We rent cleaning machines to hospitals, schools and offices, and want to add a battery-powered floor scrubber robot that site staff teach by walking it round once.
Rented units pass through many hands, are driven into door frames and come back dirty; we would take 150 a year.

1. By itself it cleans at least 500 m² an hour and picks up its water in the same pass. It uses our stock floor pads: 508 mm across, 25 mm thick, 85 mm centre hole.
2. It carries 36 litres of clean water, and takes back a full load before it needs emptying.
3. It runs on 24 V, draws about 800 W at work and lasts 1.5 hours on a charge. Our chargers give 24 V and 20 A through a 50 A two-pole plug.
4. It passes doors with 900 mm clear width, turns round in a corridor 1,600 mm wide, and is at most 1,500 mm long for our vans. Dry, it weighs no more than 115 kg.
5. Full of water it climbs and descends ramps of 1:12, and stays put there when the power goes.
6. It works among people. If it runs into someone, it must stop before whatever touches them has no more give. It must not drive over a stair edge. It has to pass IEC 63327.
7. Staff hold it between 750 and 1,050 mm above the floor. The grip takes 500 N of someone leaning on it.
8. With a flat battery one person can push it along a level floor with less than 200 N.
9. Customers change pads and floor wipers without tools. The dirty-water side opens at least 180 by 240 mm for rinsing.
10. Floor-suction hoses fit our 38 mm cuffs.
11. We can pay 11,000 euros a unit, with all tooling recovered in the first 150.

## Design

**What the brief loads the machine with**

I allow 97 kg dry; with 36 kg of water that makes 133 kg. The worst cases are:

- The 1:12 ramp, full: 133 × 9.81 × 0.083 = 108 N, plus about 26 N of rolling drag.
- A collision at working speed. A 508 mm path at 0.33 m/s gives 0.508 × 0.33 × 3,600 = 603 m²/h, before overlap and turns.
- 500 N on the grip, behind everything that holds it.

**Turning in 1,600 mm**

| Choice | Taken | Rejected, and why |
|---|---|---|
| Drive axle | Two driven wheels near mid-length, casters behind, pad ahead | Driven wheels at the casters' place: the nose would swing on 877 mm, a 1.75 m circle |
| Tanks | Dirty above clean, the upper one tipping sideways | One moulding with two chambers: it would have to come off whole to reach the batteries |
| Battery | Lithium iron phosphate, 14.5 kg | Lead-acid: 1,440 Wh at 35 Wh/kg is 41 kg, so 124 kg dry |
| Pad pressure | The deck's own weight, 155 N | Pressing with the actuator: it would need force control on uneven floors |
| Tank making | Rotational moulding | Injection moulding: tools that 150 units can't pay off |

With the axle 440 mm ahead of the datum at the rear wall, the handlebar's rear corners swing on about 680 mm, or 705 with the bar turned by 15°, and the front foam on 639 mm.

The batteries stand either side of the blower, 40 mm behind the axle. The nose is hollow and a dam holds water across the rear, so the water's middle lies 20 mm behind the axle. The weight therefore stays on the driven wheels as the tank empties.

**Force and torque at each axis**

| Axis | Needs | Has |
|---|---|---|
| Drive wheel | (108 + 26) × 0.1075 / 2 = 7.2 N·m | 8 rated, 20 peak |
| Wheel brake | 108 × 0.1075 / 2 = 5.8 N·m | 0.35 × 30 = 10.5 |
| Pad | 155 × 0.4 friction × 0.173 m = 10.7 N·m | 18 rated |
| Deck lift | 155 × 2.08 = 322 N with the deck sunk 23 mm into a dip, where the leverage is worst | 750 N |
| Squeegee lift | 5 kg allowed: 49 × 192 / 113 = 83 N at the top of the lift, where the leverage is worst | 200 N |

If the two drive wheels carried everything, each would take 650 N, 80 mm out from the inner face of the chassis cheek. The outer 6004 bearing then sees 650 × 74 / 28 = 1.7 kN, against a static rating of about 5 kN. The 20 mm axle sees 650 × 46 = 30 N·m, or 38 MPa. A gearmotor's own shaft would have to carry this overhang, so each wheel gets a separate bearing housing.

**A pad and a squeegee that follow the floor**

Two parallel links 160 mm long lift the deck by 2 × 160 × sin 8° = 44.5 mm. At work the actuator's pin floats in a slot, so the deck's weight alone presses. The pad driver rocks 2.5° on a ball seat and comes off with a 30° twist.

The squeegee trails on a vertical pin and swings 30° either way. It is 783 mm over its rollers, well wider than the pad, so it still catches the water in a curve. Its arm has open slots, from which a caught squeegee can pull free. The rear blade hangs on studs at half height under a toggle-latched band, and can be turned over.

**Water and vacuum**

The blower's 10 kPa acts on about 0.41 × 0.54 m of tank floor: 2.2 kN. Two beads, 56 mm high, stiffen it. Dirty water and air cross the tipping joint through foam rings, so no suction hose comes off to open the tank. A float shuts the air pipe when the tank is full.

**Stopping before the foam is used up**

The drivers hold braking to 10 N·m a wheel, because the casters lift at about 14.4; in a safety stop the brakes give 10.5. Reckoned with 10, that is 186 N, or 1.4 m/s². From 0.33 m/s, with 50 ms of delay, the robot needs 17 + 39 = 56 mm. The foam on the pad shroud is 85 mm deep and gives 60. It has its full depth to 273 mm on each side and ends at 279, beside the shroud's own 280; tapered from 235 mm, it would be too thin ahead of the wheels, which reach 255.

A second foam bumper stands 67 mm ahead of the laser scanner for things that overhang. A safety relay, not software, drops the contactor and both wheel drivers. Floor sensors look about 220 mm ahead of the foam for stairs.

**Materials and processes at 150 a year**

| Pieces | Material | Process, and what it asks |
|---|---|---|
| Tanks | HDPE, 6 mm | Rotational moulding: 2° draft in the bay, blind pockets for inserts, 9 mm holes round M6 screws for the mouldings' scatter |
| Chassis, links, arm | S235, 4 mm | Laser-cut, welded, powder-coated; 1 mm end play at each side of a link |
| Rear box, panels, brackets | DC01, 1.5 to 2.5 mm | Laser-cut, folded |
| Handlebar | S235 tube, 22 × 2 mm | Bent, one radius throughout |
| Axles; housings | C45; aluminium 6061 | Turned; bearing seats ground on the axles |
| Squeegee bar | Aluminium 6063, 25 × 30 mm | Bent soft, then drilled |
| Suction elbow, spout, basket, clutch plate | PA12 | Printed from powder, no tools |
| Shroud; lid | ABS; PC | Formed over a tool |
| Blades | Natural rubber, 3 mm | Cut flat |

Gearmotors, actuators, batteries, blower, sensors, wheels and latches are bought.

**Cables and hoses**

Electrics stand on a folded plate in the battery bay, under a splash cover. One conduit joins them to the rear box. Cables to the upper tank have a loop at the rear, so that it can open. The pad motor, the blower and each wheel driver have their own fuse. The suction hose takes 38 mm cuffs at both ends.

**Putting it together and getting back in**

1. Weld and coat the frame, then pin on the deck actuator, links and deck.
2. Fit blower, drives, casters, squeegee pivot and water line.
3. Fit power plate and batteries, and lower the clean tank over them.
4. Add the front sensors and bumper, then the finished rear box.
5. Hinge on the dirty tank, then hang the squeegee and twist on the pad.

For service, one latch opens the dirty tank by 75° and uncovers batteries and blower.

**Check against the brief**

The changes called for below are not yet in the model, among them the foam edges at the sides and rear, and the two fixed rollers. Teaching by one walk round is to be tested. For knocks against door frames, the load on bumper band and squeegee ends has to be worked out.

1. Output: to be tested. It is 603 m²/h, or 544 with 50 mm of overlap, which leaves 8 per cent of the time for turns, though point 6 slows them, and holds the robot to 366 m²/h on its way down any floor that falls by 0.5° or more. A 20 m lane leaves 5 s for its turn: the turning time has to be worked out, and if it is longer, the robot needs more speed and deeper foam. Pad size: met, 508 × 25 mm, with an 84 mm clip in the 85 mm hole. Pick-up: to be tested.
2. Clean water: not shown. It is 36 l with the tank full to its mouth and nothing spare, and a moulding 0.5 per cent small holds 0.5 l less; the tank must be drawn larger by that much. Dirty water: too close to call on an estimate, about 37 l at the level probe and 38 at the float. The probe sits 694 mm above the floor; 12 mm lower it would trip at 34 l, and the tank takes 0.24 l a millimetre there: 34 + 12 × 0.24 = 36.9. Both volumes are to be measured on the first tank; if the dirty side falls short, probe and float must sit higher.
3. Run time: not shown. At 800 W it is 1,440 / 800 = 1.8 h when new, but 1.44 h once a fifth of the capacity is lost to ageing. The rated currents of pad motor, blower and wheel motors make 42 A with the electronics' 2.7 A, or 1,013 W and 1.4 h, so the draw at work has to be measured and the battery sized for it. Supply and the plug's two poles: met, two 12 V batteries in series and a 50 A socket. Whether the chargers' voltage suits lithium batteries, and whether their plugs have the pilot contacts that stop the robot from driving off, is to be tested.
4. Width 783 mm, or 823 with the foam of point 6, turning circle 1,410 mm, length 1,310 mm: met; the rear foam must keep them within 1,600 and 1,500 mm. Mass: met at the 97 kg design figure, against 115; the first unit will be weighed.
5. Ramp: torque and brakes are enough with pad and squeegee raised. At its foot the raised pad brushes the floor: it hangs 40 mm up, and the ramp rises 529 × 0.083 = 44 mm under its front edge. The pad driver hangs loose and rocks 2.5°, which lets that edge rise by 254 × 0.044 = 11 mm, so it gives way over the 4 mm that are lacking. Passing that point, and scrubbing on the ramp, are to be tested. Tipping forward is estimated at 11° against the ramp's 4.8°, to be tested.
6. Collision: to be tested at the front on a level floor, out to the foam's ends, where the calculation leaves only 4 mm spare. Going down a 1:12 ramp: to be tested. There 2 × 10.5 / 0.1075 − 108 = 87 N would stop it from 0.33 m/s in about 100 mm, so a tilt sensor on the power board sets the wheel drivers to 0.2 m/s, which takes 10 + 30 = 40 mm. It does so from a fall of 0.5°, where 186 − 11 = 175 N still stops the robot from full speed in 17 + 41 = 58 mm; if the sensor falls silent, the lower limit holds. The sensor feels a ramp only once the drive wheels are on it, where a stop from full speed would still take up to 100 mm, so the computer sets 0.2 m/s before each ramp of the taught route. If it misses one, the foam is used up first: this stays open until a safety device, not the computer, sets that limit. Missed at the sides and rear: the squeegee's ends and the rear box have no foam, only sonars watching. Both need foam edges on the safety relay, the rear one reaching past the grip and never muted while the robot backs off, and turning and backing slow enough to stop within their give. How they are held, and wired to a squeegee that comes off by hand, has to be worked out. At the squeegee 20 mm of foam leaves 38 mm a side in a 900 mm door; straight ahead its end can also swing back about 170 mm, against the 56 needed. Stair edges and IEC 63327: to be tested.
7. Grip height: met, tube centre 872 to 916 mm. 500 N: at most 111 MPa in the bar and 55 in the gusset; the rear panel's welds and the inserts in the tank are to be tested. Missed on balance: 500 N on the rear of the grip makes 500 × 0.386 = 193 N·m about the casters. The empty robot, its weight estimated to lie 187 mm ahead of them, resists with 97 × 9.81 × 0.187 = 178 N·m, so it would tip back. After backing, the casters stand 70 mm further forward, and it is 228 against 111. Two fixed rollers 5 mm off the floor, 90 mm behind the casters' rearmost footing, must catch it. By then it has tipped 3°, which takes the grip 48 mm and the weight about 20 mm back: 500 × 0.344 = 172 N·m against 97 × 9.81 × 0.257 = 245. Their room beside casters and squeegee has to be worked out, and passing the foot of a ramp, where they touch down, is to be tested.
8. Pushing: to be tested. Gears, at an estimated 1.9 N·m a wheel, 35 N, rolling 26 N and a lowered pad 62 N make 123 N, plus the squeegee's drag. A lever opens both brakes.
9. Pad and both blades: met. The front blade's six screws are knurled and turned by hand, as plain ones would need a key. Tank mouth: met, 276 × 208 mm.
10. Hose cuffs: met, on 38 mm spigots at trap and elbow.
11. Price: not costed. Parts, labour and a 150th of the tooling must be added up against 11,000 euros before release. Rotational moulding, laser-cut steel, printed ducts and bought drives serve it.

One weakness is still to be mended: a raised squeegee pushed far sideways touches the body with its hose cuff and trap before it reaches its stop, and a hard knock can unseat the trap. The trap needs a clip to hold it in its seal, and the cuff more room. Locking the arm would load the 12 mm swing thread enough to bend it.

design.py (build123d, millimetres) builds the pieces and their assembly, and ends with product, the parts list, where each made piece names the folder of its shop programs. Its other words: bodies: what moves as one, the first standing still; joins: how the copies of a body hold; joints: a tree, each at 0 in the pose drawn; stops: copies that meet at the end of a range; loops: pins that close a linkage; couples: gears, screws, belts and cables; rolls: how it runs on the floor; springs: their two ends; cables: drawn only; order: each copy with the way it comes from, and how far; show: about six seconds of the product at work; along: threaded on before the wire is fixed; slings: cloth or cord fast to two bodies; yearly: how many are made in a year; spec: the ratings, loads, sizes and flows of such a product; drives: what moves each axis; tools: tool points with their payload. Part 1 of 6:

FILE: design.py
"""Autonomous disc floor scrubber. It drives toward +y; x is the operator's right; the floor is z = 0."""
import functools
import math

from build123d import *
from build123d.topology import SkipClean


# ---------------------------------------------------------------- sizes
# Tanks
WALL, EDGE_R, CORNER_R = 6, 8, 3.5  # CORNER_R: inside, where the melt gathers
BODY_HALF, BODY_REAR_HALF, BODY_FRONT, BODY_NOSE_R = 224, 213, 815, 100
BODY_Z, BODY_REAR_Y = 190, 15
SEAM_REAR, SEAM_KNEE, SEAM_FOOT, HUMP = (-25, 556), (250, 514), (535, 514), (606, 608)
SEAM_Z, NOSE_Z = SEAM_KNEE[1], 582
BAY_HALF, BAY_REAR_HALF, BAY_REAR, BAY_WIDE, BAY_FRONT, SILL_Z, DRAFT = 158, 144, 132, 250, 564, 258, 2  # at the floor
DAM_REAR, DAM_Z, DAM_FOOT_R, CABLE_WAY_X, CABLE_WAY_Z, CABLE_WAY_HALF = 60, 460, 12, 22, 279, 26  # the tank across the rear, which keeps the water behind the axle
TUNNEL_HALF, TUNNEL_Z, GATE_HALF, GATE_Z = 136, 510, 88, 410
VAULT_HALF, VAULT_REAR, VAULT_FRONT, VAULT_Z = 175, 602, 772, 542  # the nose is hollow, so that little water lies ahead of the axle
NOTCH_Z, WHEEL_WELL_X, WHEEL_WELL_R = 212, 190, 124
SHELL_HALF, SHELL_FRONT, RIM_KNEE, RIM_LEAN = 213, 598, (-30, 728), 30.5
ARCH_R, ROOF_R, ROOF_TOP = 280, 950, 955
RECESS_HALF, RECESS_R, RECESS_TOP, RECESS_Y, RECESS_KNEE, RECESS_LEAN = 188, 340, 908, 2, 730, 37
JOG, JOG_Z = 11, 824
FLOOR_RIB_X, FLOOR_RIB_W, FLOOR_RIB_Z, FLOOR_RIB_END = 68, 40, 570, 500
LID_HALF, LID_REAR, LID_FRONT, LID_T, LID_SINK = 184, 180, 470, 4, 11
MOUTH_HALF, MOUTH_REAR, MOUTH_FRONT, MOUTH_R = 138, 218, 426, 30
FILL_Y, FILL_D, PLUG_D, PROBE_D, PROBE_L = 715, 110, 22, 10, 26
POCKET_D, POCKET_L, POCKET_END_R, INSERT_L, INSERT_KNURL = 9, 15, 3.5, 13, 9.5  # blind pockets for the threaded inserts
TANK_HOLE, TANK_SLOT, WIDE_WASHER_T = 9, 12, 3  # the mouldings stray 0.5 per cent: room for that round each M6 that goes into a tank
HINGE_X, HINGE_Z, HINGE_Y, HINGE_L, TANK_SWING = -231, 516, 400, 200, 75
LEAF_T, LEAF_W, LEAF_SCREW = 3, 48, 37
STAY_X, STAY_Y, STAY_FOOT, STAY_SCREW, STAY_RISE = 132, 70, (104, 95), 21, 12
PIPE_D, PIPE_BORE, PIPE_FLANGE_D, PIPE_FLANGE_T, PIPE_L, SEAL_SEAT = 40, 34, 64, 4, 195, 45.6
FOAM_T, FOAM_FITTED, COLLAR_L, PIPE_SEAL_L = 20, 13, 22, 16  # the foam follows the floor as the vacuum lifts it
INLET_Y, SUCTION_X, DRAIN_X, DRAIN_Y, DRAIN_Z = 50, -70, -122, 330, 486

# Chassis and wheels
PLATE = 4
UNDER = BODY_Z - PLATE
CHASSIS_HALF, CHASSIS_REAR, CHASSIS_FRONT = 190, 64, 598
AXLE_Y, WHEEL_D, WHEEL_W, WHEEL_X, RIM_D = 440, 215, 58, 197, 185
AXLE_Z = WHEEL_D / 2
CHEEK_X, GEAR_HOLE, GEAR_W = 146, 25, 58
TIE_Z, TIE_H = 96, 24  # clear of the lifted pad driver, however it rocks
BEARING_BORE, BEARING_D, BEARING_W, BEARING_SPAN, BEARING_SPLIT = 20, 42, 12, 40, 27  # 6004
WAVE_ROOM, WAVE_T = 1.5, 0.4  # a wave washer takes up what the cheek's thickness strays
AXLE_END_D, HUB_SEAT, HUB_END, KEY_L = 17, 57, 95, 25  # DIN 6885 key 5 x 5
AXLE_KEYS = (-26, 76)
CASTER_X, CASTER_Y, CASTER_TRAIL, CASTER_D, CASTER_H = 148, 202, 35, 100, 128
GROMMETS = [(-88, 206), (88, 206)]

# Pad deck and its lift
DECK_Y, PAD_D, PAD_T, PAD_HOLE = 715, 508, 25, 85  # 20 inch floor pad
SHROUD_R, SHROUD_TOP_R, SHROUD_Z, SHROUD_KNEE, SHROUD_HEM, SHROUD_REAR, SHROUD_T = 280, 248, 120, 82, 18, 588, 3
SHROUD_SLOT = 76
DECK_Z, DECK_T = SHROUD_Z - SHROUD_T, 10  # the deck presses the pad down by its weight, 155 N
DRIVER_D, DRIVER_T, DRIVER_BORE, DRIVER_PCD, MOTOR_HOLE, PAD_SHAFT = 486, 12, 70, 140, 32, 20
CLUTCH_D, CLUTCH_T, ROCK_GAP, PAD_ROCK, BALL_R, BALL_RISE = 160, 5, 3, 2.5, 34, 17
BAYONET_R, BAYONET_D, BAYONET_HEAD, BAYONET_TWIST, BAYONET_SEAT = 43, 13, 20, 30, 1.5
HUB_Z, HUB_H, HUB_D, HUB_FLANGE_T = PAD_T + DRIVER_T + CLUTCH_T + ROCK_GAP, 50, 120, 6
LINK_L, LINK_GAP, LINK_DROP, LINK_Y, LINK_Z, LINK_BAR_X = 160, 90, 8, 480, 165, 50
TOWER_X, TOWER_REAR, SHELF_Z = 66, 412, 420
LINK_END_PLAY = 1  # on each side of a link: room for the welded, coated towers
PIN_D, TUBE_D, TUBE_BORE, BUSH_D, BUSH_L, BUSH_FLANGE, CLIP_T = 10, 18, 11, 12, 10, 1.8, 1
RAM_BASE, RAM_EYE, RAM_FLOAT, LUG_X = (436, 335), (620, 186), 24, 20
NOZZLE, EDGE_CABLE = (-100, 690), (-56, 750)
EDGE_Z, EDGE_NOSE_Z, EDGE_TOP, EDGE_T, EDGE_TOP_T, EDGE_REAR = 44, 34, 60, 85, 24, 60  # EDGE_T: depth of the foam along the way of travel

# Squeegee
SWING_Y, SWING_RANGE, ARM_Z, ARM_HALF, SQUEEGEE_LIFT = 171, 30, 45, 19, 16
CLEVIS_HALF, CLEVIS_T, CLEVIS_TOP = 21, 3, 85
PITCH_THREAD, PITCH_SET, THIN_NUT_H, ROLL_SLOT = 12, 4, 6, 1.2  # the clevis is set 4 up or down on its thread; one end of its pin floats 1.2 either way
SWING_D, SWING_SEAT, SWING_HOUSING_D, SWING_Z, SWING_PCD, SWING_STOP_Y, TONGUE_HALF = 16, 18, 36, 110, 64, 55, 9
BAR, BAR_H, BAR_TOP = 25, 30, 43
STUD_Z = BAR_TOP / 2  # half way up the blade, so that it can be turned over
BAR_APEX, BAR_SWEEP, BAR_KNEE_X, BAR_TIP_SWEEP, BAR_TIP_L, BAR_R, BAR_KNEE_R = -83, 20.5, 275, 36, 122, 185, 150
BLADE_T, BAND_T, BAND_Z, STUD_PITCH = 3, 0.8, (14, 36), 76
BAND_END, BAND_STUD, TOGGLE_AT, STUD_NECK, KEYHOLE_L = 354, 388, 336, 3.2, 2
FRONT_SCREWS, KNOB_AT, FORK_AT, ROLLER_AT, CLAMP_AT = (-350, -205, -58, 58, 205, 350), 92, (281, 305), 399, (-184, -244)
THROAT_L, THROAT_W, OUTLET_SCREW_X, OUTLET_TOP, TRAP_Y = 40, 16, 28, 88, -62
END_SEAL_AT, END_SEAL_D, END_SEAL_STUD, NOTCHES = 366, 26, 10, (85, 160, 235, 335)
FORK_HALF, FORK_T, FORK_Z, SUPPORT_Y, SUPPORT_D, SUPPORT_W = 23, 2, 53, -80, 50, 36
END_T, ROLLER_D, ROLLER_H, FORK_HOLE_Y = 2.5, 57, 17, -14
GUARD, GUARD_LIP, GUARD_SCREWS, END_TAB = (-4, 100), 31, [(50, 70), (88, 70)], (94, 108)  # along the bar's tip, from its knee
TRAP_D, TRAP_BEND, TRAP_TURN, TRAP_CREST, TRAP_DIP, TRAP_OUT_Z, SPIGOT_D = 46, 24, 215, 168, 110, 168, 38  # spigot for a 38 mm hose cuff
HOSE_D, DRAIN_D, CONDUIT_D, CUFF_D, CUFF_GRIP, SPIGOT_L = 44, 38, 26, 52, 12, 26
WIRE_X, WIRE_Y, EYE_Y, ROD_EYE_Z, WIRE_STROKE, WIRE_SLACK, EYE_RISE = 16, -76, 15, 498, 36, 24, 30

# Rear panels, box and handlebar
SHEET, PANEL_T, PANEL_HALF, PANEL_FOOT, PANEL_TOP, PANEL_STEP_X, PANEL_STEP = 1.5, 2.5, 203, 68, 338, 172, 6
BOX_HALF, BOX_FRONT, BOX_REAR, BOX_Z, BOX_TOP, BOX_SLOPE = 140, -50, -216, 565, 780, 9
BOX_CREASE, BOX_CHIN, BOX_SEAM, BOX_WAIST, BOX_TAPER = 626, 20, 735, 690, 14
BRACKET_X, BRACKET_HALF, BRACKET_Y, BRACKET_Z, SOCKET_Z, GUSSET_X = 80, 32, -88, 470, 490, -18
BULKHEAD_Z, RAIL_AT, RIB_DEPTH = 738, 256, 28
RIB_X = (GUSSET_X - PLATE, BRACKET_X + BRACKET_HALF - PLATE)
SONAR_Z, SONAR_PITCH, SONAR_SCREWS, SONAR_D = 695, 50, 102, 32
LAMP_Y, LAMP_Z, LAMP_SCREWS, STOP_Y, STOP_Z = -136, 660, 70, -142, 607
CATCH_W, CATCH_L, CATCH_SCREW = 16, 44, 12
POST_Y, POST_D, POST_SEAT, SLEEVE_D, SLEEVE_Z, SLEEVE_TOP, POST_STOP_Z, STEER_RANGE = -125, 28, 32, 40, 696, 802, 724, 15
SPRING_WIRE, SPRING_D, SPRING_COILS, SPRING_FREE = 2, 14, 14, 50
SPRING_SPACER, SPRING_LEVER_T, SPRING_HOLE, SPRING_LEVER_X, SPRING_EAR_X = 24, 3, 5, 8, 73
HANDLE_D, HANDLE_WALL, HANDLE_BEND = 22, 2, 38
HANDLE_CORNER, HANDLE_KNEE, HANDLE_END = (148, -219, 872), (161, -118, 906), (100, -74, 916)
CROSS_Y, CROSS_Z, CROSS_HALF, CROSS_W, CROSS_H, HORN_FOOT_X, HORN_AT = -113, 862, 98, 40, 20, 70, 0.6
KEYPAD_HALF, KEYPAD_SCREW_X, LANYARD_X, LANYARD_T, LANYARD_TAIL = 58, 35, 68, 1.2, 22
LANYARD_SAG = (Vector(95, -228, 748), Vector(150, -228, 694))
POD_HALF, POD_REAR, POD_TILT, DISPLAY_W, DISPLAY_H = 112, (-38, 797), 28, 214, 125
LATCH_X, LATCH_Y, LATCH_Z, LATCH_SWING = 186, -33, 540, 60
KEEPER_REACH, KEEPER_PAST, KEEPER_D, KEEPER_SQUEEZE, KEEPER_SET = 34, 10, 12, 0.6, 3  # KEEPER_PAST: degrees past centre; KEEPER_SET: its slot, either way
BUMPER_REAR, BUMPER_Z, BUMPER_H = 566, 198, 42
BUMPER_KNEE, BUMPER_NOSE, BUMPER_NOSE_HALF, BUMPER_R = 732, 980, 160, 100
BUMPER_FOAM_Z, BUMPER_FOAM_H = BUMPER_Z + 4, 34
LEDGE_HALF, LEDGE_Y, LEDGE_R, LEDGE_RELIEF, LEVEL_KEY_D = 116, 885, 15, 2, 10  # the band's ledge under the foam

# Inside the bay and in front
BATTERY_X, BATTERY_Y, BATTERY_W, BATTERY_L, BATTERY_H = 114, 400, 80, 250, 210  # on both sides of the blower, over the drive axle
STRAP_T, STRAP_W, STRAP_X, STRAP_REACH = 2, 25, 138, 144
POWER_Y, POWER_T, POWER_HALF, POWER_TOP = 230, 2, 140, 444
SPLASH_Y, SPLASH_Z, SPLASH_HALF = 140, 460, 146
BLOWER_Y, BLOWER_D, MOUNT_R, MOUNT_H, EXHAUST_X, EXHAUST_Y, EXHAUST_Z = 440, 140, 58, 20, 20, 336, 470
FEED_X, FEED_Z, FEED_FOOT, TAP_X, TAP_Y = -60, 166, 21, -72, 38
FEED_UNITS = {"Strainer": (137, 52), "Pump": (250, 96), "Solenoid valve": (352, 50)}  # middle and length along y
FRONT_PORT, SCANNER_PORT, BUMPER_PORT = (0, 386), (0, 276), (76, BUMPER_Z + BUMPER_H / 2)
FRONT_T, FRONT_HALF, SCANNER_Z, SCANNER_Y, CAMERA_Z, FRONT_SONAR_Z = SHEET, 123, 250, 875, 500, 350
SHELF_HALF, SHELF_BEND, SHELF_TOP, SCANNER_FEET, SCANNER_PAD, SCANNER_PAD_FITTED = 40, 6, 308, (28, 22), 6, 5
FLOOR_SENSOR, FLOOR_SENSOR_DIP, FLOOR_SENSOR_ROLL, SENSOR_FEET = (52, 386), 45, 35, 14
SENSOR_Z, SIDE_FLOOR_SENSOR, SIDE_SONARS = 168, (125, 105, 0), [(168, 138, -10), (168, 552, 0)]  # under the chassis: x, y, and degrees toward the front
RELEASE_Y, RELEASE_Z, RELEASE_FEET, RELEASE_SWING = 283, 350, 33, 60  # the brakes' release lever, on the left flank
BOARD_T, STANDOFF_L = 1.6, 10
POWER_BOARD, CONTROL_BOARD, BOARD_MARGIN = (170, 110), (100, 110), 5

# Fasteners: head across, head high, key
BUTTON = {3: (5.7, 1.65, 2), 4: (7.6, 2.2, 2.5), 5: (9.5, 2.75, 3), 6: (10.5, 3.3, 4), 8: (14, 4.4, 5)}
CAP = {4: (7, 4, 3), 5: (8.5, 5, 4), 6: (10, 6, 5), 8: (13, 8, 6), 10: (16, 10, 8)}
FLANGE_D, FLANGE_T = 13.6, 1.2  # ISO 7380-2 M6
CLINCH = {3: (6.3, 1.5, 4.2), 4: (7.9, 2, 5.4), 5: (8.7, 2, 6.4), 6: (11, 4, 8.7)}  # body across, body high, shank
CLEAR = {3: 3.4, 4: 4.5, 5: 5.5, 6: 6.6, 8: 9}
STANDOFF_D, TIGHT = 4.2, 0.08  # TIGHT: what a ribbed plug is larger than its tube

# ---------------------------------------------------------------- drawing aids
ADD, CUT, KEEP = Mode.ADD, Mode.SUBTRACT, Mode.INTERSECT
X, Y, Z = Vector(1, 0, 0), Vector(0, 1, 0), Vector(0, 0, 1)
SIDES = (1, -1)
sin, cos, tan = (lambda a, f=f: f(math.radians(a)) for f in (math.sin, math.cos, math.tan))


def path(corners, radii, close=False):
    """Straights through the corners, each corner rounded by its radius."""
    p, spans, edges = [Vector(c) for c in corners], [], []
    for k, r in enumerate(radii):
        if not r:
            spans.append((p[k], None, p[k]))
            continue
        a, b = (p[k - 1] - p[k]).normalized(), (p[(k + 1) % len(p)] - p[k]).normalized()
        half = math.acos(a.dot(b)) / 2
        leg, sag = r / math.tan(half), r / math.sin(half) - r
        spans.append((p[k] + a * leg, p[k] + (a + b).normalized() * sag, p[k] + b * leg))
    for k, (a, middle, b) in enumerate(spans):
        if middle is not None:
            edges.append(Edge.make_three_point_arc(a, middle, b))
        following = spans[(k + 1) % len(p)][0]
        if (close or k < len(p) - 1) and (following - b).length > 1e-6:
            edges.append(Edge.make_line(b, following))
    return Wire(edges)


def outline(points, inset=0):
    """A face from corners (u, v) or (u, v, radius)."""
    wire = path([p[:2] for p in points], [p[2] if len(p) > 2 else 0 for p in points], True)
    face = Face(wire.offset_2d(-inset) if inset else wire)
    return face if face.normal_at().Z > 0 else -face


def oblong(u0, u1, v0, v1, r=0):
    """r: one radius, or one for each corner."""
    return outline([(*c, k) for c, k in zip([(u0, v0), (u1, v0), (u1, v1), (u0, v1)], r if isinstance(r, tuple) else [r] * 4)])


def disc(d, u=0, v=0):
    return Face(Wire.make_circle(d / 2, Plane((u, v, 0))))


def both(points):
    """The corners of one half, and their mirror images."""
    return [*points, *((-p[0], *p[1:]) for p in points[::-1] if p[0])]


def grid(du, dv, u=0, v=0):
    return [(u + a * du, v + b * dv) for a in SIDES for b in SIDES]


def feet(middle, span):
    return [(middle[0] + s * span, middle[1]) for s in SIDES]


def ring(r, count, start=0, u=0, v=0):
    return [(u + r * cos(start + 360 * k / count), v + r * sin(start + 360 * k / count)) for k in range(count)]


def turns(points):
    """1 where a run of corners turns left, -1 where it turns right, 0 at its ends."""
    p = [Vector(*q[:2]) for q in points]
    return [0, *(math.copysign(1, (b - a).cross(c - b).Z) for a, b, c in zip(p, p[1:], p[2:])), 0]


def beside(points, gap):
    """The run of corners that lies gap to the left of another."""
    p = [Vector(*q[:2]) for q in points]
    left = [Z.cross(b - a).normalized() for a, b in zip(p, p[1:])]
    moved = [c + (m + n) * (gap / (1 + m.dot(n))) for c, m, n in zip(p, [left[0], *left], [*left, left[-1]])]
    return [(c.X, c.Y, q[2] - gap * turn if turn else 0) for c, q, turn in zip(moved, points, turns(points))]


def ribbon(points, near, far):
    return outline(beside(points, near) + beside(points, far)[::-1])


def fold(points, t, r=None):
    """The section of a folded sheet: its thickness lies left of the corners, r is the inside radius."""
    return ribbon([(*p[:2], (r or t) + t * (turn > 0)) for p, turn in zip(points, turns(points))], 0, t)


def prism(face, across, a, b, mode=ADD):
    """Extrudes from a to b along "x" (face in y, z), "y" (x, z), "z" (x, y) or a plane's normal."""
    if across == "y":
        across, a, b = Plane.XZ, -b, -a
    plane = {"x": Plane.YZ, "z": Plane.XY}[across] if isinstance(across, str) else across
    return extrude(plane.offset(a) * face, amount=b - a, dir=plane.z_dir, mode=mode)


def block(x0, x1, y0, y1, z0, z1, r=0, mode=ADD):
    return prism(oblong(x0, x1, y0, y1, r), "z", z0, z1, mode)


def rounds(d, spots, across, a, b, mode=ADD):
    return prism(Sketch([disc(d, *s) for s in spots]), across, a, b, mode)


def holes(d, spots, across, a, b):
    return rounds(d, spots, across, a, b, CUT)


def drill(d, places, depth, above=0):
    """Holes that go in along -z of each place."""
    with SkipClean():
        add([place * Pos(0, 0, -depth) * Solid.make_cylinder(d / 2, depth + above) for place in places], mode=CUT, clean=False)


def hexagon(flats, u=0, v=0):
    return outline(ring(flats / 2 / cos(30), 6, 0, u, v))


def chamfered(profile):
    """A turned profile (r, z) with its chamfers (r, z, size) as corners; a negative size is a radius."""
    out = []
    for k, q in enumerate(profile):
        size, here = q[2] if len(q) > 2 else 0, Vector(*q[:2])
        if size > 0:
            ends = [here + (Vector(*n[:2]) - here).normalized() * size for n in (profile[k - 1], profile[(k + 1) % len(profile)])]
            out += [(e.X, e.Y) for e in ends]
        else:
            out.append((*q[:2], -size))
    return out


def turned(profile, mode=ADD):
    return revolve(Plane.XZ * outline(chamfered(profile)), Axis.Z, mode=mode)


def pipe(route, d, bore=0, mode=ADD):
    return sweep(Plane(route @ 0, z_dir=route % 0) * (disc(d) - disc(bore) if bore else disc(d)), route, mode=mode)


def sharp(shape):
    """The edges at which a shape's faces meet at an angle."""
    met = {}
    for face in shape.faces():
        for edge in face.edges():
            met.setdefault(edge, []).append(face)
    return [e for e, f in met.items() if len(f) == 2 and f[0].normal_at(e @ 0.5).dot(f[1].normal_at(e @ 0.5)) < 0.99]


def at(point, way=Z, x_way=None):
    """A place whose z points along way."""
    way = Vector(way).normalized()
    return Location(Plane(point, x_dir=x_way or (X if abs(way.X) < 1e-6 else Y if abs(way.Y) < 1e-6 else Z.cross(way)), z_dir=way))


def on(plane, spots, lift=0, flip=False):
    """Places on a plane, lift above it."""
    return [plane.location * Location((*s, lift), (180 * flip, 0, 0)) for s in spots]


def raised(places, lift, flip=False):
    return [p * Location((0, 0, lift), (180 * flip, 0, 0)) for p in places]


def ribbed(route, d, root, bore, pitch, plain=(0, 0)):
    """A corrugated hose along a curve; plain: the lengths left smooth at its ends."""
    count = 2 * round((route.length - sum(plain)) / pitch)
    step, lead = (route.length - sum(plain)) / count, [math.ceil(p / 15) for p in plain]
    stations = [(plain[0] * k / lead[0], (d + root) / 2) for k in range(lead[0])]
    stations += [(plain[0] + k * step, d if k % 2 else root) for k in range(count + 1)]
    stations += [(route.length - plain[1] * k / lead[1], (d + root) / 2) for k in range(lead[1])][::-1]
    planes, side = [], X
    for s, _ in stations:
        share = min(s / route.length, 1)
        way = route % share
        side = (side - way * side.dot(way)).normalized()
        planes.append(Plane(route @ share, x_dir=side, z_dir=way))
    outside = Solid.make_loft([Wire.make_circle(size / 2, p) for (_, size), p in zip(stations, planes)], ruled=True)
    inside = [planes[0].offset(-1), *planes[2:-2:3], planes[-1].offset(1)]
    add(outside)
    add(Solid.make_loft([Wire.make_circle(bore / 2, p) for p in inside], ruled=True), mode=CUT)


# ---------------------------------------------------------------- faces and places that pieces share
SEAM = [SEAM_REAR, (*SEAM_KNEE, 500), (*SEAM_FOOT, 50)]
SEAM_FALL = math.degrees(math.atan2(SEAM_REAR[1] - SEAM_Z, SEAM_KNEE[0] - SEAM_REAR[0]))
REAR_LEAN = math.degrees(math.atan2(BODY_REAR_Y - SEAM_REAR[0], SEAM_REAR[1] - BODY_Z))
HUMP_FALL = math.degrees(math.atan2(HUMP[1] - NOSE_Z, BODY_FRONT - HUMP[0]))
REAR = Plane((0, BODY_REAR_Y, BODY_Z), X, (0, -cos(REAR_LEAN), -sin(REAR_LEAN)))  # the lower body's rear wall
RECESS = Plane((0, RECESS_Y, 0), X, -Y)
SLOPE = Plane((0, RECESS_Y, RECESS_KNEE), X, (0, -cos(RECESS_LEAN), sin(RECESS_LEAN)))
POD = Plane((0, *POD_REAR), X, (0, -sin(POD_TILT), cos(POD_TILT)))
NOSE = Plane((0, BODY_FRONT, 0), -X, Y)
BOX_BACK = Plane((0, BOX_REAR, 0), X, -Y)
BOX_WALL = Plane((0, BOX_FRONT - SHEET, 0), X, -Y)  # inside of the box's front wall
CHIN = Plane((0, BOX_REAR, BOX_CREASE), X, (0, -cos(BOX_CHIN), -sin(BOX_CHIN)))
HOOD = Plane((0, BOX_REAR, BOX_TOP), X, (0, -sin(BOX_SLOPE), cos(BOX_SLOPE)))
FLANK = Plane((BOX_HALF, 0, 0), Y, X)
SHOULDER = Plane((BOX_HALF, 0, BOX_WAIST), Y, (cos(BOX_TAPER), 0, sin(BOX_TAPER)))
POWER = Plane((0, POWER_Y - POWER_T, 0), X, -Y)
BAY_LINE = [(BAY_REAR_HALF, -100), (BAY_HALF, BAY_WIDE, 600), (BAY_HALF, BAY_FRONT + 20)]
SILL_FRONT = Plane((0, BAY_REAR, BODY_Z), -X, (0, cos(DRAFT), sin(DRAFT)))


def seam_z(y):
    return SEAM_REAR[1] - (y - SEAM_REAR[0]) * tan(SEAM_FALL)


def on_roof(y):
    lean = math.degrees(math.asin(y / ROOF_R))
    return at((0, y, ROOF_TOP - ROOF_R * (1 - cos(lean))), (0, sin(lean), cos(lean)))


def under_chassis(spots, drop=0):
    return [at((x, y, UNDER - drop), -Z) for x, y in spots]


def mirrored(place):
    """The same place on the other side of the robot."""
    p, w = place.position, place.z_axis.direction
    return at((-p.X, p.Y, p.Z), (-w.X, w.Y, w.Z))


def facing_out(x, y, turn):
    """An upright place under each side of the chassis."""
    ways = [Vector(s * cos(turn), sin(turn), 0) for s in SIDES]
    return [at((s * x, y, SENSOR_Z), way, Z.cross(way)) for s, way in zip(SIDES, ways)]


def sensor_screws(places):
    return [place * Pos(*spot, 0) for place in places for spot in feet((0, 0), SENSOR_FEET)]


# Lower body
BODY_SCREWS = both([(181, 95), (181, 256), (181, 578)])
PANEL_SCREWS = [(186, 275), (-186, 275), (-186, 322)]
LATCH_SCREWS = [(LATCH_X, 312), (LATCH_X, 328)]
FRONT_PANEL_SCREWS = both([(112, 550)])
SHELF_SCREWS = both([(112, 266), (112, 296)])
CAMERA_SCREWS = both([(62, CAMERA_Z)])
FRONT_FLOOR_SENSORS = [on(NOSE, [(-s * FLOOR_SENSOR[0], FLOOR_SENSOR[1])], FRONT_T)[0] * Rot(0, 0, -s * FLOOR_SENSOR_ROLL) for s in SIDES]  # they look down and outward
RELEASE = at((-BODY_HALF, RELEASE_Y, RELEASE_Z), -X, -Y)
BUMPER_SCREWS = [*(at((s * BODY_HALF, 588, BUMPER_Z + BUMPER_H / 2), X * s) for s in SIDES), *on(NOSE, both([(112, BUMPER_Z + BUMPER_H / 2)]))]
HINGE_SCREWS = [HINGE_Y + k * 75 for k in (-1, 0, 1)]
LOWER_LEAF = [at((-BODY_HALF, y, HINGE_Z - LEAF_SCREW), -X) for y in HINGE_SCREWS]
UPPER_LEAF = [at((-SHELL_HALF, y, HINGE_Z + LEAF_SCREW), -X) for y in HINGE_SCREWS]
GAUGE_PORT, GAUGE_CLIP, HOSE_CLIP, CONDUIT_PORT, SUCTION_PORT = (-194, 226), (-183, 128), (96, 104), (CABLE_WAY_X, 102), (SUCTION_X, 309)
SILL_SCREWS = both([(122, 35)])
SILL_INSERTS = [at((*s, SILL_Z)) for s in SILL_SCREWS]
STAY_EYES = [at((STAY_X, STAY_Y, seam_z(STAY_Y)), (0, -sin(SEAM_FALL), -cos(SEAM_FALL)), (0, cos(SEAM_FALL), -sin(SEAM_FALL))), at((*STAY_FOOT, DAM_Z))]  # under the recovery tank, and on the dam
STAY_SCREWS = [[eye * Pos(s * STAY_SCREW, 0, 0) for s in SIDES] for eye in STAY_EYES]
LOWER_INSERTS = [*(at((x, y, BODY_Z), -Z) for x, y in BODY_SCREWS), *on(REAR, [*PANEL_SCREWS, *LATCH_SCREWS, GAUGE_CLIP]), *on(NOSE, FRONT_PANEL_SCREWS + SHELF_SCREWS + CAMERA_SCREWS), *BUMPER_SCREWS, *LOWER_LEAF, *SILL_INSERTS, *STAY_SCREWS[1], *on(Plane(RELEASE), feet((0, 0), RELEASE_FEET))]
FILL = at((0, FILL_Y, HUMP[1] - (FILL_Y - HUMP[0]) * tan(HUMP_FALL)), (0, sin(HUMP_FALL), cos(HUMP_FALL)))
TAP, TAP_D, TAP_STEM, GAUGE_D, GAUGE_STEM = at((TAP_X, TAP_Y, NOTCH_Z), -Z), 22, 16, 16, 10
DRAIN_PLUGS = [at((*s, BODY_Z), -Z) for s in both([(180, 42)])]  # one in the floor of each flank
CLEAN_PROBE = on(SILL_FRONT, [(-CABLE_WAY_X, 42)])[0]  # just above the tap's mouth

# Upper shell
KEEPER_SCREW, CABLE_CLIP_SCREW, DRAIN_CLIP_SCREW = (171, 590), (-171, 590), (-171, 46)
UPPER_SCREWS = [*on(RECESS, both([(174, 685), (130, 662), (130, 614)])), *on(SLOPE, both([(174, 10), (152, 24), (174, 82), (73, 175)]))]  # the top pair sits lower, where a driver passes the rim
DIRTY_PROBE = on(RECESS, [(-60, 694)])[0]  # just below where the float shuts
LID_SCREWS = [on_roof(LID_FRONT - 17)]
UPPER_INSERTS = [*UPPER_SCREWS, *on(RECESS, [KEEPER_SCREW, CABLE_CLIP_SCREW]), *on(SLOPE, [DRAIN_CLIP_SCREW]), *UPPER_LEAF, *raised(LID_SCREWS, -LID_SINK), *STAY_SCREWS[0]]
INLET = at((0, INLET_Y, seam_z(INLET_Y)), (0, sin(SEAM_FALL), cos(SEAM_FALL)))
AIR_PIPE, DRAIN_PORT, DRAIN_PORT_D = at((0, BLOWER_Y, SEAM_Z)), at((DRAIN_X, DRAIN_Y, SEAM_Z)), 32
DISPLAY_SCREWS = grid(DISPLAY_W / 2 - 12, DISPLAY_H / 2 - 7, 0, DISPLAY_H / 2 + 2)
ANTENNA = (0, 762)

# Chassis
AXLES = [at((s * CHEEK_X, AXLE_Y, AXLE_Z), X * s, Y * s) for s in SIDES]
CASTERS = [Location((s * CASTER_X, CASTER_Y, 0)) for s in SIDES]
SWING_SCREWS = ring(SWING_PCD / 2, 4, 45, 0, SWING_Y)
STRAP_SCREWS, POWER_FEET, SPLASH_SCREWS = grid(STRAP_X, STRAP_REACH, 0, BATTERY_Y), both([(32, POWER_Y - 17)]), both([(18, POWER_Y + 13)])
FEED_SCREWS = {name: [(FEED_X + s * FEED_FOOT, y) for s in SIDES] for name, (y, _) in FEED_UNITS.items()}
MOUNTS = ring(MOUNT_R, 3, 90, 0, BLOWER_Y)
CHASSIS_PIVOTS = [(LINK_Y, LINK_Z + k * LINK_GAP) for k in (0, 1)]
DECK_PIVOTS = [(y + LINK_L * cos(LINK_DROP), z - LINK_L * sin(LINK_DROP)) for y, z in CHASSIS_PIVOTS]
DECK_RISE = 2 * LINK_L * sin(LINK_DROP)
RAM_L = math.dist(RAM_BASE, RAM_EYE)
RAM_STROKE = RAM_L - math.dist(RAM_BASE, (RAM_EYE[0], RAM_EYE[1] + DECK_RISE))
RAM_WAY = Vector(0, RAM_EYE[0] - RAM_BASE[0], RAM_EYE[1] - RAM_BASE[1]).normalized()
SHROUD_SCREWS = both([(112, 630), (104, 800)])
DRIVER_SCREWS = ring(DRIVER_PCD / 2, 4, 45)
REAR_FLOOR_SENSORS, REAR_SONARS, FORE_SONARS = (facing_out(*spot) for spot in (SIDE_FLOOR_SENSOR, *SIDE_SONARS))

# Power plate and rear box
POWER_BOARD_AT, CONTROL_BOARD_AT = (-48, 385), (-76, 668)
POWER_PLUGS = {
    "supply": (66, 44), "return": (66, 27), "pad": (18, 34), "blower": (-30, 34),
    "right driver": (68, -4), "left driver": (-68, -4), "right bus": (72, -17), "left bus": (-72, -17),
    "right floor": (73, -29), "left floor": (60, -29), "clean level": (-72, -30), "right side": (42, -31), "left side": (-71, -41),
    "harness": (62, -42), "logic": (42, -42), "front sonar": (24, -42), "safety relay": (6, -42), "deck lift": (-14, -42), "pump": (-38, -42), "valve": (-58, -42),
}
CONTROL_PLUGS = {"keypad": (-28, 44), "steering": (-10, 44), "right lamp": (8, 44), "squeegee lift": (26, 44), "left lamp": (-38, 20), "dirty level": (-38, 4), "switches": (30, -26), "sonar": (-28, -44), "computer": (-6, -44), "harness": (22, -44)}
WHEEL_DRIVERS, CONTACTOR_AT, RELAY_AT = [(86, 262), (-86, 262)], (95, 415), (0, 252)
FUSE_AT, CHARGE_FUSE_AT, LOGIC_FUSE_AT = (95, 335), (0, 302), (95, 368)
DRIVER_FEET, CONTACTOR_FEET, FUSE_FEET, RELAY_FEET, RELAY_H = 47, 30, 36, 26, 45
COMPUTER_AT, COMPUTER_FEET = (-62, -140), 30
COVER_SCREWS = both([(64, -44)])
RAM_SCREWS = [(WIRE_X + s * 25, WIRE_Y) for s in SIDES]
HARNESS_HOLE, TANK_CABLE_HOLE, KEYPAD_CABLE_HOLE = (76, -72), (-112, 594), (-30, 128)
SWITCHES = {"Yellow button": (-158, 66, 16), "Green lamp": (-113, 55, 16), "Red button": (-150, 33, 16), "Reset button": (-80, 46, 16), "Key switch": (-90, 78, 22), "Tether switch": (-112, 24, 16)}  # y, height on the shoulder, panel hole
PLATE_SCREWS = [(-194, 78), (-184, 14), (-66, 14), (-66, 103)]
TERMINAL_SCREWS = [(-62, 632), (-62, 676)]
LAMP_FEET = [(LAMP_Y + s * LAMP_SCREWS / 2, LAMP_Z) for s in SIDES]
RING_AT = (-186, 54)
SPRING_Y, SPRING_Z = POST_Y - POST_D / 2 - SPRING_SPACER - SPRING_LEVER_T / 2, BULKHEAD_Z + PLATE / 2
CATCH = on(FLANK, [(BOX_REAR, BOX_CREASE)])[0] * Rot(0, 0, BOX_CHIN) * Pos(CATCH_W / 2, 2 - CATCH_L / 2, 0)
CATCH_SCREWS = [CATCH * Pos(0, s * CATCH_SCREW, 0) for s in SIDES]


def board_holes(size, middle=(0, 0)):
    return grid(size[0] / 2 - BOARD_MARGIN, size[1] / 2 - BOARD_MARGIN, *middle)


# Squeegee: the middle line of its bar, and places along it
BAR_KNEE = (BAR_KNEE_X, BAR_APEX + BAR_KNEE_X * tan(BAR_SWEEP))
BAR_TIP = (BAR_KNEE[0] + BAR_TIP_L * cos(BAR_TIP_SWEEP), BAR_KNEE[1] + BAR_TIP_L * sin(BAR_TIP_SWEEP))
BAR_LINE = [(-BAR_TIP[0], BAR_TIP[1], 0), (-BAR_KNEE[0], BAR_KNEE[1], BAR_KNEE_R), (0, BAR_APEX, BAR_R), (*BAR_KNEE, BAR_KNEE_R), (*BAR_TIP, 0)]
BAR_PATH = path([p[:2] for p in BAR_LINE], [p[2] for p in BAR_LINE])
BAR_HALF = BAR_PATH.length / 2
STUDS = [k * STUD_PITCH for k in range(-3, 4)]
END = Plane((*BAR_KNEE, 0), (cos(BAR_TIP_SWEEP), sin(BAR_TIP_SWEEP), 0), Z)


def bar_spot(s):
    p = BAR_PATH @ (0.5 + s / 2 / BAR_HALF)
    return p.X, p.Y


def bar_top(stations, z=BAR_TOP):
    return [Location((*bar_spot(s), z)) for s in stations]


def bar_face(stations, side, lift=0, z=STUD_Z):
    """Places on the bar's rear (-1) or front (1) face."""
    ways = [Z.cross(BAR_PATH % (0.5 + s / 2 / BAR_HALF)) * side for s in stations]
    return [at(Vector(*bar_spot(s), z) + w * (BAR / 2 + lift), w, Z.cross(w)) for s, w in zip(stations, ways)]


THROAT_Y = bar_spot(0)[1] + 0.8
OUTLET_SCREWS = [-OUTLET_SCREW_X, OUTLET_SCREW_X]


# ---------------------------------------------------------------- tanks and covers
def insert_bosses(tank, places, inset):
    """The melt grows round each of the mould's core pins as a closed boss, a little thicker than the wall: no fixing pierces a tank."""
    skin = 1.05 * inset
    r, depth = POCKET_D / 2 + skin, POCKET_L + skin
    boss = Solid.revolve(Plane.XZ * outline([(0, -depth), (r, -depth, POCKET_END_R + skin), (r, 1), (0, 1)]), 360, Axis.Z)
    with SkipClean():
        add([place * boss for place in places], mode=CUT, clean=False)
        if inset:
            fillet(sharp(tank.part), 2)


@functools.cache
def lower_form(inset=0):
    """The lower body's outside, or with inset = WALL the water room."""
    flare = (BODY_Z - 100) * tan(DRAFT)
    with BuildPart() as bay:
        extrude(Plane.XY.offset(100) * outline(both(BAY_LINE), flare - inset), amount=700, taper=-DRAFT)
        block(-300, 300, BAY_FRONT + inset, 700, 50, 900, mode=CUT)  # the front wall is upright: the mould's two cores meet on it
        fillet([e for e in bay.edges().group_by(Axis.Y)[-1] if abs(e.center().X) > 1], 10 + inset)
        dam = [(BAY_REAR - (DAM_Z - BODY_Z) * tan(DRAFT), DAM_Z, 10), (DAM_REAR + (DAM_Z - SILL_Z) * tan(DRAFT), DAM_Z, 10), (DAM_REAR, SILL_Z, DAM_FOOT_R)]
        prism(outline([(-200, 50), (BAY_REAR + 140 * tan(DRAFT), 50), *dam, (-200, SILL_Z)], inset), "x", -300, 300, CUT)
        fillet([e for e in sharp(bay.part) if abs(e.center().X) > BAY_REAR_HALF - 9 and 110 < e.center().Z < DAM_Z + 10 and -90 < e.center().Y < BAY_REAR + 10], 10 + inset)
        way = both([(CABLE_WAY_HALF, CABLE_WAY_Z, 10), (CABLE_WAY_HALF + (500 - CABLE_WAY_Z) * tan(DRAFT), 500)])
        prism(Pos(CABLE_WAY_X, 0) * outline(way, -inset), "y", 0, BAY_WIDE)
    with BuildPart() as tunnel:
        for half, rear, front, top in ((TUNNEL_HALF, 450, DECK_Y, TUNNEL_Z), (VAULT_HALF, VAULT_REAR, VAULT_FRONT, VAULT_Z), (GATE_HALF, DECK_Y, 950, GATE_Z)):
            with BuildPart() as core:
                extrude(Plane.XY.offset(100) * oblong(-half - flare - inset, half + flare + inset, rear - flare - inset, front + flare + inset), amount=top + inset - 100, taper=DRAFT)
                fillet([e for e in core.edges() if e.center().Z > 110 and 500 < e.center().Y < 900], 16 + inset)
            add(core.part)
    with BuildPart() as wells:
        for s in SIDES:
            with Locations(at((s * (WHEEL_WELL_X - inset), AXLE_Y, AXLE_Z), X * s)):
                Cylinder(WHEEL_WELL_R + inset, 80, align=(Align.CENTER, Align.CENTER, Align.MIN))
        fillet([e for e in wells.edges().filter_by(GeomType.CIRCLE) if abs(e.center().X) < WHEEL_WELL_X + 1], EDGE_R + inset)
    with BuildPart() as p:
        prism(outline(both([(BODY_REAR_HALF, -60), (BODY_HALF, 200, 2000), (BODY_HALF, BODY_FRONT, BODY_NOSE_R)]), inset), "z", 100, 700)
        prism(outline([(BODY_REAR_Y, BODY_Z), (900, BODY_Z), (900, NOSE_Z - (900 - BODY_FRONT) * tan(HUMP_FALL)), (*HUMP, 16), *SEAM[::-1]], inset), "x", -300, 300, KEEP)
        add(bay.part, mode=CUT)  # battery bay
        add(tunnel.part, mode=CUT)  # tunnel and vault over the pad motor, with a gate for the sensors in front
        prism(outline([(-136, 100), (-8, 100), (-8, 170), (-52, NOTCH_Z, 12), (-132, NOTCH_Z, 12)], -inset), "y", -50, BAY_REAR + 20, CUT)  # notch for the tap
        add(wells.part, mode=CUT)
        for s in SIDES:  # the shallow scoop above each wheel
            with Locations(at((s * (200 - inset * 1.04), 330, -180), X * s)):
                Cone(358, 502, 40, align=(Align.CENTER, Align.CENTER, Align.MIN), mode=CUT)
        fillet(sharp(p.part), CORNER_R if inset else EDGE_R)
        insert_bosses(p, LOWER_INSERTS, inset)
    return p.part


@functools.cache
def roof(inset=0):
    """The arch, swept forward and down."""
    with BuildPart() as p:
        with BuildSketch(Plane.XZ.rotated((8, 0, 0))):
            with Locations((0, ROOF_R - ARCH_R)):
                Circle(ARCH_R - inset)
                Rectangle(2 * (ARCH_R - inset), 540, align=(Align.CENTER, Align.MAX))
        revolve(axis=Axis.X, revolution_arc=-62)
    return p.part.translate((0, 0, ROOF_TOP - ROOF_R))


@functools.cache
def recess(inset=0):
    half, crown = RECESS_HALF - JOG, RECESS_TOP - RECESS_R
    with BuildPart() as p:
        with BuildSketch(Plane.XZ.offset(100)) as arch:
            with Locations((0, crown)):
                Circle(RECESS_R + inset)
            add(outline(both([(RECESS_HALF, 480), (RECESS_HALF, JOG_Z, 14), (half, JOG_Z + 14, 16), (half, 1000)]), -inset), mode=KEEP)
            fillet(arch.vertices().group_by(Axis.Y)[-1], 14 + inset)
        extrude(amount=-300)
        prism(outline([(-200, 400), (RECESS_Y, 400), (RECESS_Y, RECESS_KNEE, 16), (RECESS_Y + 225 * tan(RECESS_LEAN), RECESS_KNEE + 225), (-200, RECESS_KNEE + 225)], -inset), "x", -300, 300, KEEP)
        fillet([e for e in sharp(p.part) if e.center().Y > 0 and e.center().Z > 500], 6 + inset)
    return p.part


@functools.cache
def floor_ribs(inset=0):
    """Two beads in the recovery tank's floor, which the vacuum would else draw in. They are open to the rear, and the water crosses in front of them."""
    half = FLOOR_RIB_W / 2 + inset
    with BuildPart() as p:
        for s in SIDES:
            extrude(Plane.XY.offset(SEAM_Z - 20) * oblong(s * FLOOR_RIB_X - half, s * FLOOR_RIB_X + half, -100, FLOOR_RIB_END + inset), amount=FLOOR_RIB_Z + inset - SEAM_Z + 20, taper=2 * DRAFT)
        fillet([e for e in p.edges() if e.center().Z > SEAM_Z and e.center().Y > 0], 10 + inset)
    return p.part


def lid_bed(inset):
    """The lid lies flush in this channel, which runs out to the front for the mould to open."""
    centre, spread = ROOF_R - ARCH_R, math.degrees(math.asin((LID_HALF + 2) / (ARCH_R - LID_T)))
    with BuildPart() as p:
        wedge = outline(both([(0, centre - inset / sin(spread)), (440 * sin(spread) + inset / cos(spread), centre + 440 * cos(spread))]))
        add(revolve(Plane.XZ * wedge, Axis.X, -52, mode=Mode.PRIVATE).translate((0, 0, ROOF_TOP - ROOF_R)))
        add(roof(LID_SINK + inset), mode=CUT)
        block(-400, 400, LID_REAR - 3 - inset, 620, 400, 1100, mode=KEEP)
        fillet([e for e in sharp(p.part) if math.hypot(e.center().Y, e.center().Z - ROOF_TOP + ROOF_R) < ROOF_R and abs(e.center().X) < 260 and e.center().Y < 610], 2.5 + inset)
    return p.part


RIM = [(RIM_KNEE[0] + (1000 - RIM_KNEE[1]) * tan(RIM_LEAN), 1000), (*RIM_KNEE, 60), (-22, seam_z(-22))]


@functools.cache
def upper_form(inset=0):
    """The recovery tank's outside, or with inset = WALL its room."""
    front_z = SEAM_Z + (SHELL_FRONT - SEAM_FOOT[0]) * (HUMP[1] - SEAM_Z) / (HUMP[0] - SEAM_FOOT[0])
    with BuildPart() as p:
        block(inset - SHELL_HALF, SHELL_HALF - inset, -60, 800, 400, 1000)
        add(roof(inset), mode=KEEP)
        fillet([e for e in sharp(p.part) if abs(e.center().X) > 200 and e.center().Z > 560 and e.length > 100 and -40 < e.center().Y < 700 and e.geom_type != GeomType.LINE], 22 - inset)
        prism(outline([*SEAM[1:], (SHELL_FRONT, front_z, 30), (SHELL_FRONT, 1000), *RIM], inset), "x", -300, 300, KEEP)
        add(recess(inset), mode=CUT)
        add(lid_bed(inset), mode=CUT)
        add(floor_ribs(inset), mode=CUT)
        fillet(sharp(p.part), EDGE_R - inset)
        insert_bosses(p, UPPER_INSERTS, inset)
    return p.part

def make_lower_body():
    with BuildPart() as p:
        add(lower_form())
        add(lower_form(WALL), mode=CUT)
        drill(FILL_D, [FILL], WALL + 3, 1)
        drill(TAP_D, [TAP], WALL + 3, 1)
        drill(PLUG_D, DRAIN_PLUGS, WALL + 3, 1)
        drill(GAUGE_D, [*on(REAR, [GAUGE_PORT]), CLEAN_PROBE], WALL + 3, 1)
    return p.part


MOUTH = oblong(-MOUTH_HALF, MOUTH_HALF, MOUTH_REAR, MOUTH_FRONT, MOUTH_R)


def make_upper_shell():
    outside, room = upper_form(), upper_form(WALL)
    with BuildPart() as p:
        with SkipClean():
            add(outside, clean=False)
            add(room, mode=CUT, clean=False)
            extrude(Plane.XY.offset(700) * MOUTH, amount=300, mode=CUT, clean=False)
        drill(GAUGE_D, [DIRTY_PROBE], WALL + 3, 1)
        drill(PIPE_D, raised([INLET, AIR_PIPE], 0, True), WALL + 3, 1)
        drill(DRAIN_PORT_D, raised([DRAIN_PORT], 0, True), WALL + 3, 1)
    return p.part


def roof_layer(near, far):
    """A skin that lies from near to far above the roof."""
    with BuildSketch(Plane.XZ) as arch:
        with Locations((0, ROOF_R - ARCH_R)):
            Circle(ARCH_R + far)
            Circle(ARCH_R + near, mode=CUT)
            Rectangle(2 * LID_HALF + 20, 400, align=(Align.CENTER, Align.MIN), mode=KEEP)
    add(revolve(arch.sketch, Axis.X, -40, mode=Mode.PRIVATE).translate((0, 0, ROOF_TOP - ROOF_R)))


def make_lid():
    with BuildPart() as p:
        roof_layer(-LID_T, 0)
        block(-LID_HALF, LID_HALF, LID_REAR, LID_FRONT, 600, 1000, mode=KEEP)
        drill(CLEAR[6], LID_SCREWS, 16, 2)
    return p.part


def make_lid_seal():
    with BuildPart() as p:
        roof_layer(-LID_T - 10, -LID_T)
        frame = [oblong(k - LID_HALF, LID_HALF - k, LID_REAR + k, LID_FRONT - 8 - k, 30 - k) for k in (8, 18)]
        prism(frame[0] - frame[1] + disc(28, 0, LID_FRONT - 21), "z", 700, 1000, KEEP)  # wider where the thumb screw draws the lid down
        drill(CLEAR[6], LID_SCREWS, 16, 2)
    return p.part


def make_lid_hook():
    """It holds the lid's rear edge down, under the rim of the mouth."""
    under, knee = -LID_SINK - WALL - 0.4, MOUTH_REAR - 3
    with BuildPart() as lip:
        roof_layer(under, 0)
        block(-60, 60, 0, MOUTH_REAR + 2, 700, 1000, mode=KEEP)
    with BuildPart() as p:
        roof_layer(under - 6, -LID_T)
        block(-40, 40, MOUTH_REAR - 12, MOUTH_REAR + 30, 700, 1000, 4, KEEP)
        add(lip.part, mode=CUT)
        add(lip.part.rotate(Axis((0, knee, ROOF_TOP - ROOF_R + math.sqrt((ROOF_R + under) ** 2 - knee**2)), X), 20), mode=CUT)  # lead-in: it draws the lid down on its seal
    return p.part


def make_lid_grip():
    with BuildPart() as p:
        roof_layer(0.15, 12)  # on its bed of glue
        block(-45, 45, LID_FRONT - 48, LID_FRONT - 36, 700, 1000, 5, KEEP)
    return p.part


def make_thumb_screw():
    with BuildPart() as p:
        turned([(0, -20), (3, -20, 0.6), (3, 0), (12, 0, 0.5), (12, 5, 0.5), (0, 5)])
    return p.part


PIPE_FLANGE = [(PIPE_D / 2, -PIPE_FLANGE_T), (PIPE_FLANGE_D / 2, -PIPE_FLANGE_T), (PIPE_FLANGE_D / 2, 0, 0.5), (PIPE_D / 2, 0, 0.5)]


def make_standpipe():
    with BuildPart() as p:
        prism(disc(PIPE_D) - disc(PIPE_BORE), "z", -PIPE_FLANGE_T, PIPE_L)
    return p.part


def make_foam_ring():
    with BuildPart() as p:
        rounds(PIPE_FLANGE_D - 4, [(0, 0)], "z", 0, FOAM_T)
        holes(PIPE_BORE + 2, [(0, 0)], "z", 0, FOAM_T)
    return p.part


def pipe_collar(length):
    """It pushes onto a standpipe, whose end is z = 0."""
    rounds(PIPE_D + 12, [(0, 0)], "z", -length, 0)
    holes(PIPE_D + 0.8, [(0, 0)], "z", -length, 0)
    holes(SEAL_SEAT, [(0, 0)], "z", -length, PIPE_SEAL_L - length)  # seat of the sleeve seal


SPOUT_COLLAR, SPOUT_RISE, SPOUT_REACH, SPOUT_PLATE, SPOUT_PLATE_T = 45, 30, 146, (60, 52), 3
BASKET_W, BASKET_L, BASKET_H, BASKET_T = 110, 80, 100, 2


def make_inlet_spout():
    """It leads the dirty water forward to under the lid, and carries the basket on its end plate."""
    route, (w, h) = path([(0, 0, 0), (0, 0, SPOUT_RISE), (0, SPOUT_REACH, SPOUT_RISE)], [0, SPOUT_RISE - 4, 0]), SPOUT_PLATE
    with BuildPart() as p:
        pipe_collar(SPOUT_COLLAR)
        rounds(PIPE_D + 12, [(0, 0)], "z", 0, 3)
        pipe(route, PIPE_BORE + 4)
        prism(oblong(-w / 2, w / 2, SPOUT_RISE - h / 2, SPOUT_RISE + h / 2, 4), "y", SPOUT_REACH - SPOUT_PLATE_T, SPOUT_REACH)
        pipe(route, PIPE_BORE, mode=CUT)
    return p.part


def make_debris_basket():
    """An open tray that lifts out through the tank's mouth. Its front wall has no slots, and breaks the jet."""
    (w, h), t, play = SPOUT_PLATE, BASKET_T, 0.3
    rear, plate_top = SPOUT_REACH + play, SPOUT_RISE + h / 2
    front, top = rear + BASKET_L, plate_top + 4
    floor = top - BASKET_H
    with BuildPart() as p:
        block(-BASKET_W / 2, BASKET_W / 2, rear, front, floor, top, 12)
        block(t - BASKET_W / 2, BASKET_W / 2 - t, rear + t, front - t, floor + t, top, 12 - t, CUT)
        block(-w / 2 - 3, w / 2 + 3, rear - SPOUT_PLATE_T - 3.5, rear, plate_top - h, top)  # this pocket slips down over the spout's plate
        block(-w / 2 - play, w / 2 + play, rear - SPOUT_PLATE_T - 2 * play, rear, floor, plate_top, mode=CUT)
        block(-PIPE_D / 2, PIPE_D / 2, rear - 10, rear, floor, plate_top - 4, mode=CUT)
        holes(PIPE_BORE + 2, [(0, SPOUT_RISE)], "y", rear, rear + t)
        block(-BASKET_W / 2, BASKET_W / 2, front - 36, front - 28, top - 5, top)  # handle
        prism(Sketch([oblong(8 * k - 1.5, 8 * k + 1.5, rear + 12, front - 12) for k in range(-5, 6)]), "z", floor, floor + t, CUT)
        prism(Sketch([oblong(rear + BASKET_L / 2 + 8 * k - 1.5, rear + BASKET_L / 2 + 8 * k + 1.5, floor + 8, top - 20) for k in range(-3, 4)]), "x", -BASKET_W, BASKET_W, CUT)
    return p.part


FLOAT_D, FLOAT_REACH, FLOAT_DROP = 40, 56, 84


def make_float_cage():
    """Its narrow slots keep lint out of the blower."""
    head_h = 32
    with BuildPart() as p:
        block(-24, 24, -24, FLOAT_REACH + 26, 0, head_h, 23)
        block(-21, 21, -21, FLOAT_REACH + 23, 3, head_h - 3, 20, CUT)
        pipe_collar(COLLAR_L)
        holes(PIPE_BORE, [(0, 0)], "z", 0, 3)
        rounds(48, [(0, FLOAT_REACH)], "z", -FLOAT_DROP - 8, 0)
        rounds(10, [(FLOAT_REACH, -FLOAT_DROP)], "x", -24, 24)
        holes(FLOAT_D + 2, [(0, FLOAT_REACH)], "z", -FLOAT_DROP - 8, 0)
        holes(30, [(0, FLOAT_REACH)], "z", 0, 3)  # the ball's seat
        for k in range(0, 180, 15):
            prism(oblong(-1, 1, 12 - FLOAT_DROP, -10), Plane((0, FLOAT_REACH, 0), (cos(k), sin(k), 0), (sin(k), -cos(k), 0)), -26, 26, CUT)
        holes(CLEAR[4], [(FLOAT_REACH, -FLOAT_DROP)], "x", -30, 30)  # the ball lies on this screw
    return p.part


def make_float_ball():
    with BuildPart() as p:
        Sphere(FLOAT_D / 2)
    return p.part


def make_drain_elbow():
    drop = SEAM_Z - DRAIN_Z
    route = path([(0, 0, WALL), (0, 0, -drop), (0, -50, -drop)], [0, 18, 0])
    with BuildPart() as p:
        pipe(route, DRAIN_PORT_D)
        rounds(44, [(0, 0)], "z", -4, 0)
        pipe(route, 25, mode=CUT)
    return p.part


def tank_plug(hole, crown):
    """A rubber plug that snaps into the tank's wall."""
    r = hole / 2
    turned([(0, 0), (r - 4, 0), (r - 4, -WALL - 4), (r - 1, -WALL - 4), (r + 1, -WALL - 1), (r + 0.4, -WALL), (r + 0.4, 0), (r + 5, 0), (r + 5, crown, -2), (0, crown)])


def make_fill_cap():
    with BuildPart() as p:
        tank_plug(FILL_D, 5)
        block(-30, 30, -4, 4, 5, 15, 3)
        holes(3, [(0, 20)], "z", 0, 5)  # vent
    return p.part


def make_drain_plug():
    with BuildPart() as p:
        tank_plug(PLUG_D, 6)
    return p.part


PROBE_HEAD = 14


def make_level_probe():
    r = PROBE_D / 2
    with BuildPart() as p:
        turned([(0, -PROBE_L), (r, -PROBE_L, -4), (r, -WALL - 4), (r + 0.5, -WALL - 2), (r, -WALL - 2), (r, 2), (8, 2), (8, PROBE_HEAD, 1), (0, PROBE_HEAD)])
    return p.part


def make_hinge_leaf(upper):
    """A leaf of the tank's hinge, about its pin."""
    face_x, way = (-SHELL_HALF if upper else -BODY_HALF) - HINGE_X, 1 if upper else -1
    pitch = HINGE_L / 5
    with BuildPart() as p:
        block(face_x - LEAF_T, face_x, -HINGE_L / 2, HINGE_L / 2, *sorted((way * 8, way * LEAF_W)))
        for k in range(upper, 5, 2):
            y0, y1 = -HINGE_L / 2 + k * pitch + 0.2, -HINGE_L / 2 + (k + 1) * pitch - 0.2
            rounds(12, [(0, 0)], "y", y0, y1)
            prism(outline([(0, 0), (4, 0), (face_x, way * 8), (face_x, way * 12), (face_x - LEAF_T, way * 12), (0, way * 5)]), "y", y0, y1)
        if upper:
            holes(6.1, [(0, 0)], "y", -HINGE_L, HINGE_L)
        else:
            rounds(6, [(0, 0)], "y", -HINGE_L / 2 + 1, HINGE_L / 2 - 1)
        holes(TANK_HOLE, [(y - HINGE_Y, way * LEAF_SCREW) for y in HINGE_SCREWS], "x", -10, 30)
    return p.part


def make_pad_eye():
    with BuildPart() as p:
        with Locations(Location((0, 0, 3), (90, 0, 0))):
            Torus(STAY_RISE - 3, 2.5)
        block(-30, 30, -10, 10, -20, 1, mode=CUT)
        block(-STAY_SCREW - 7, STAY_SCREW + 7, -8, 8, 0, 2, 7)
        holes(TANK_HOLE, feet((0, 0), STAY_SCREW), "z", 0, 2)
    return p.part
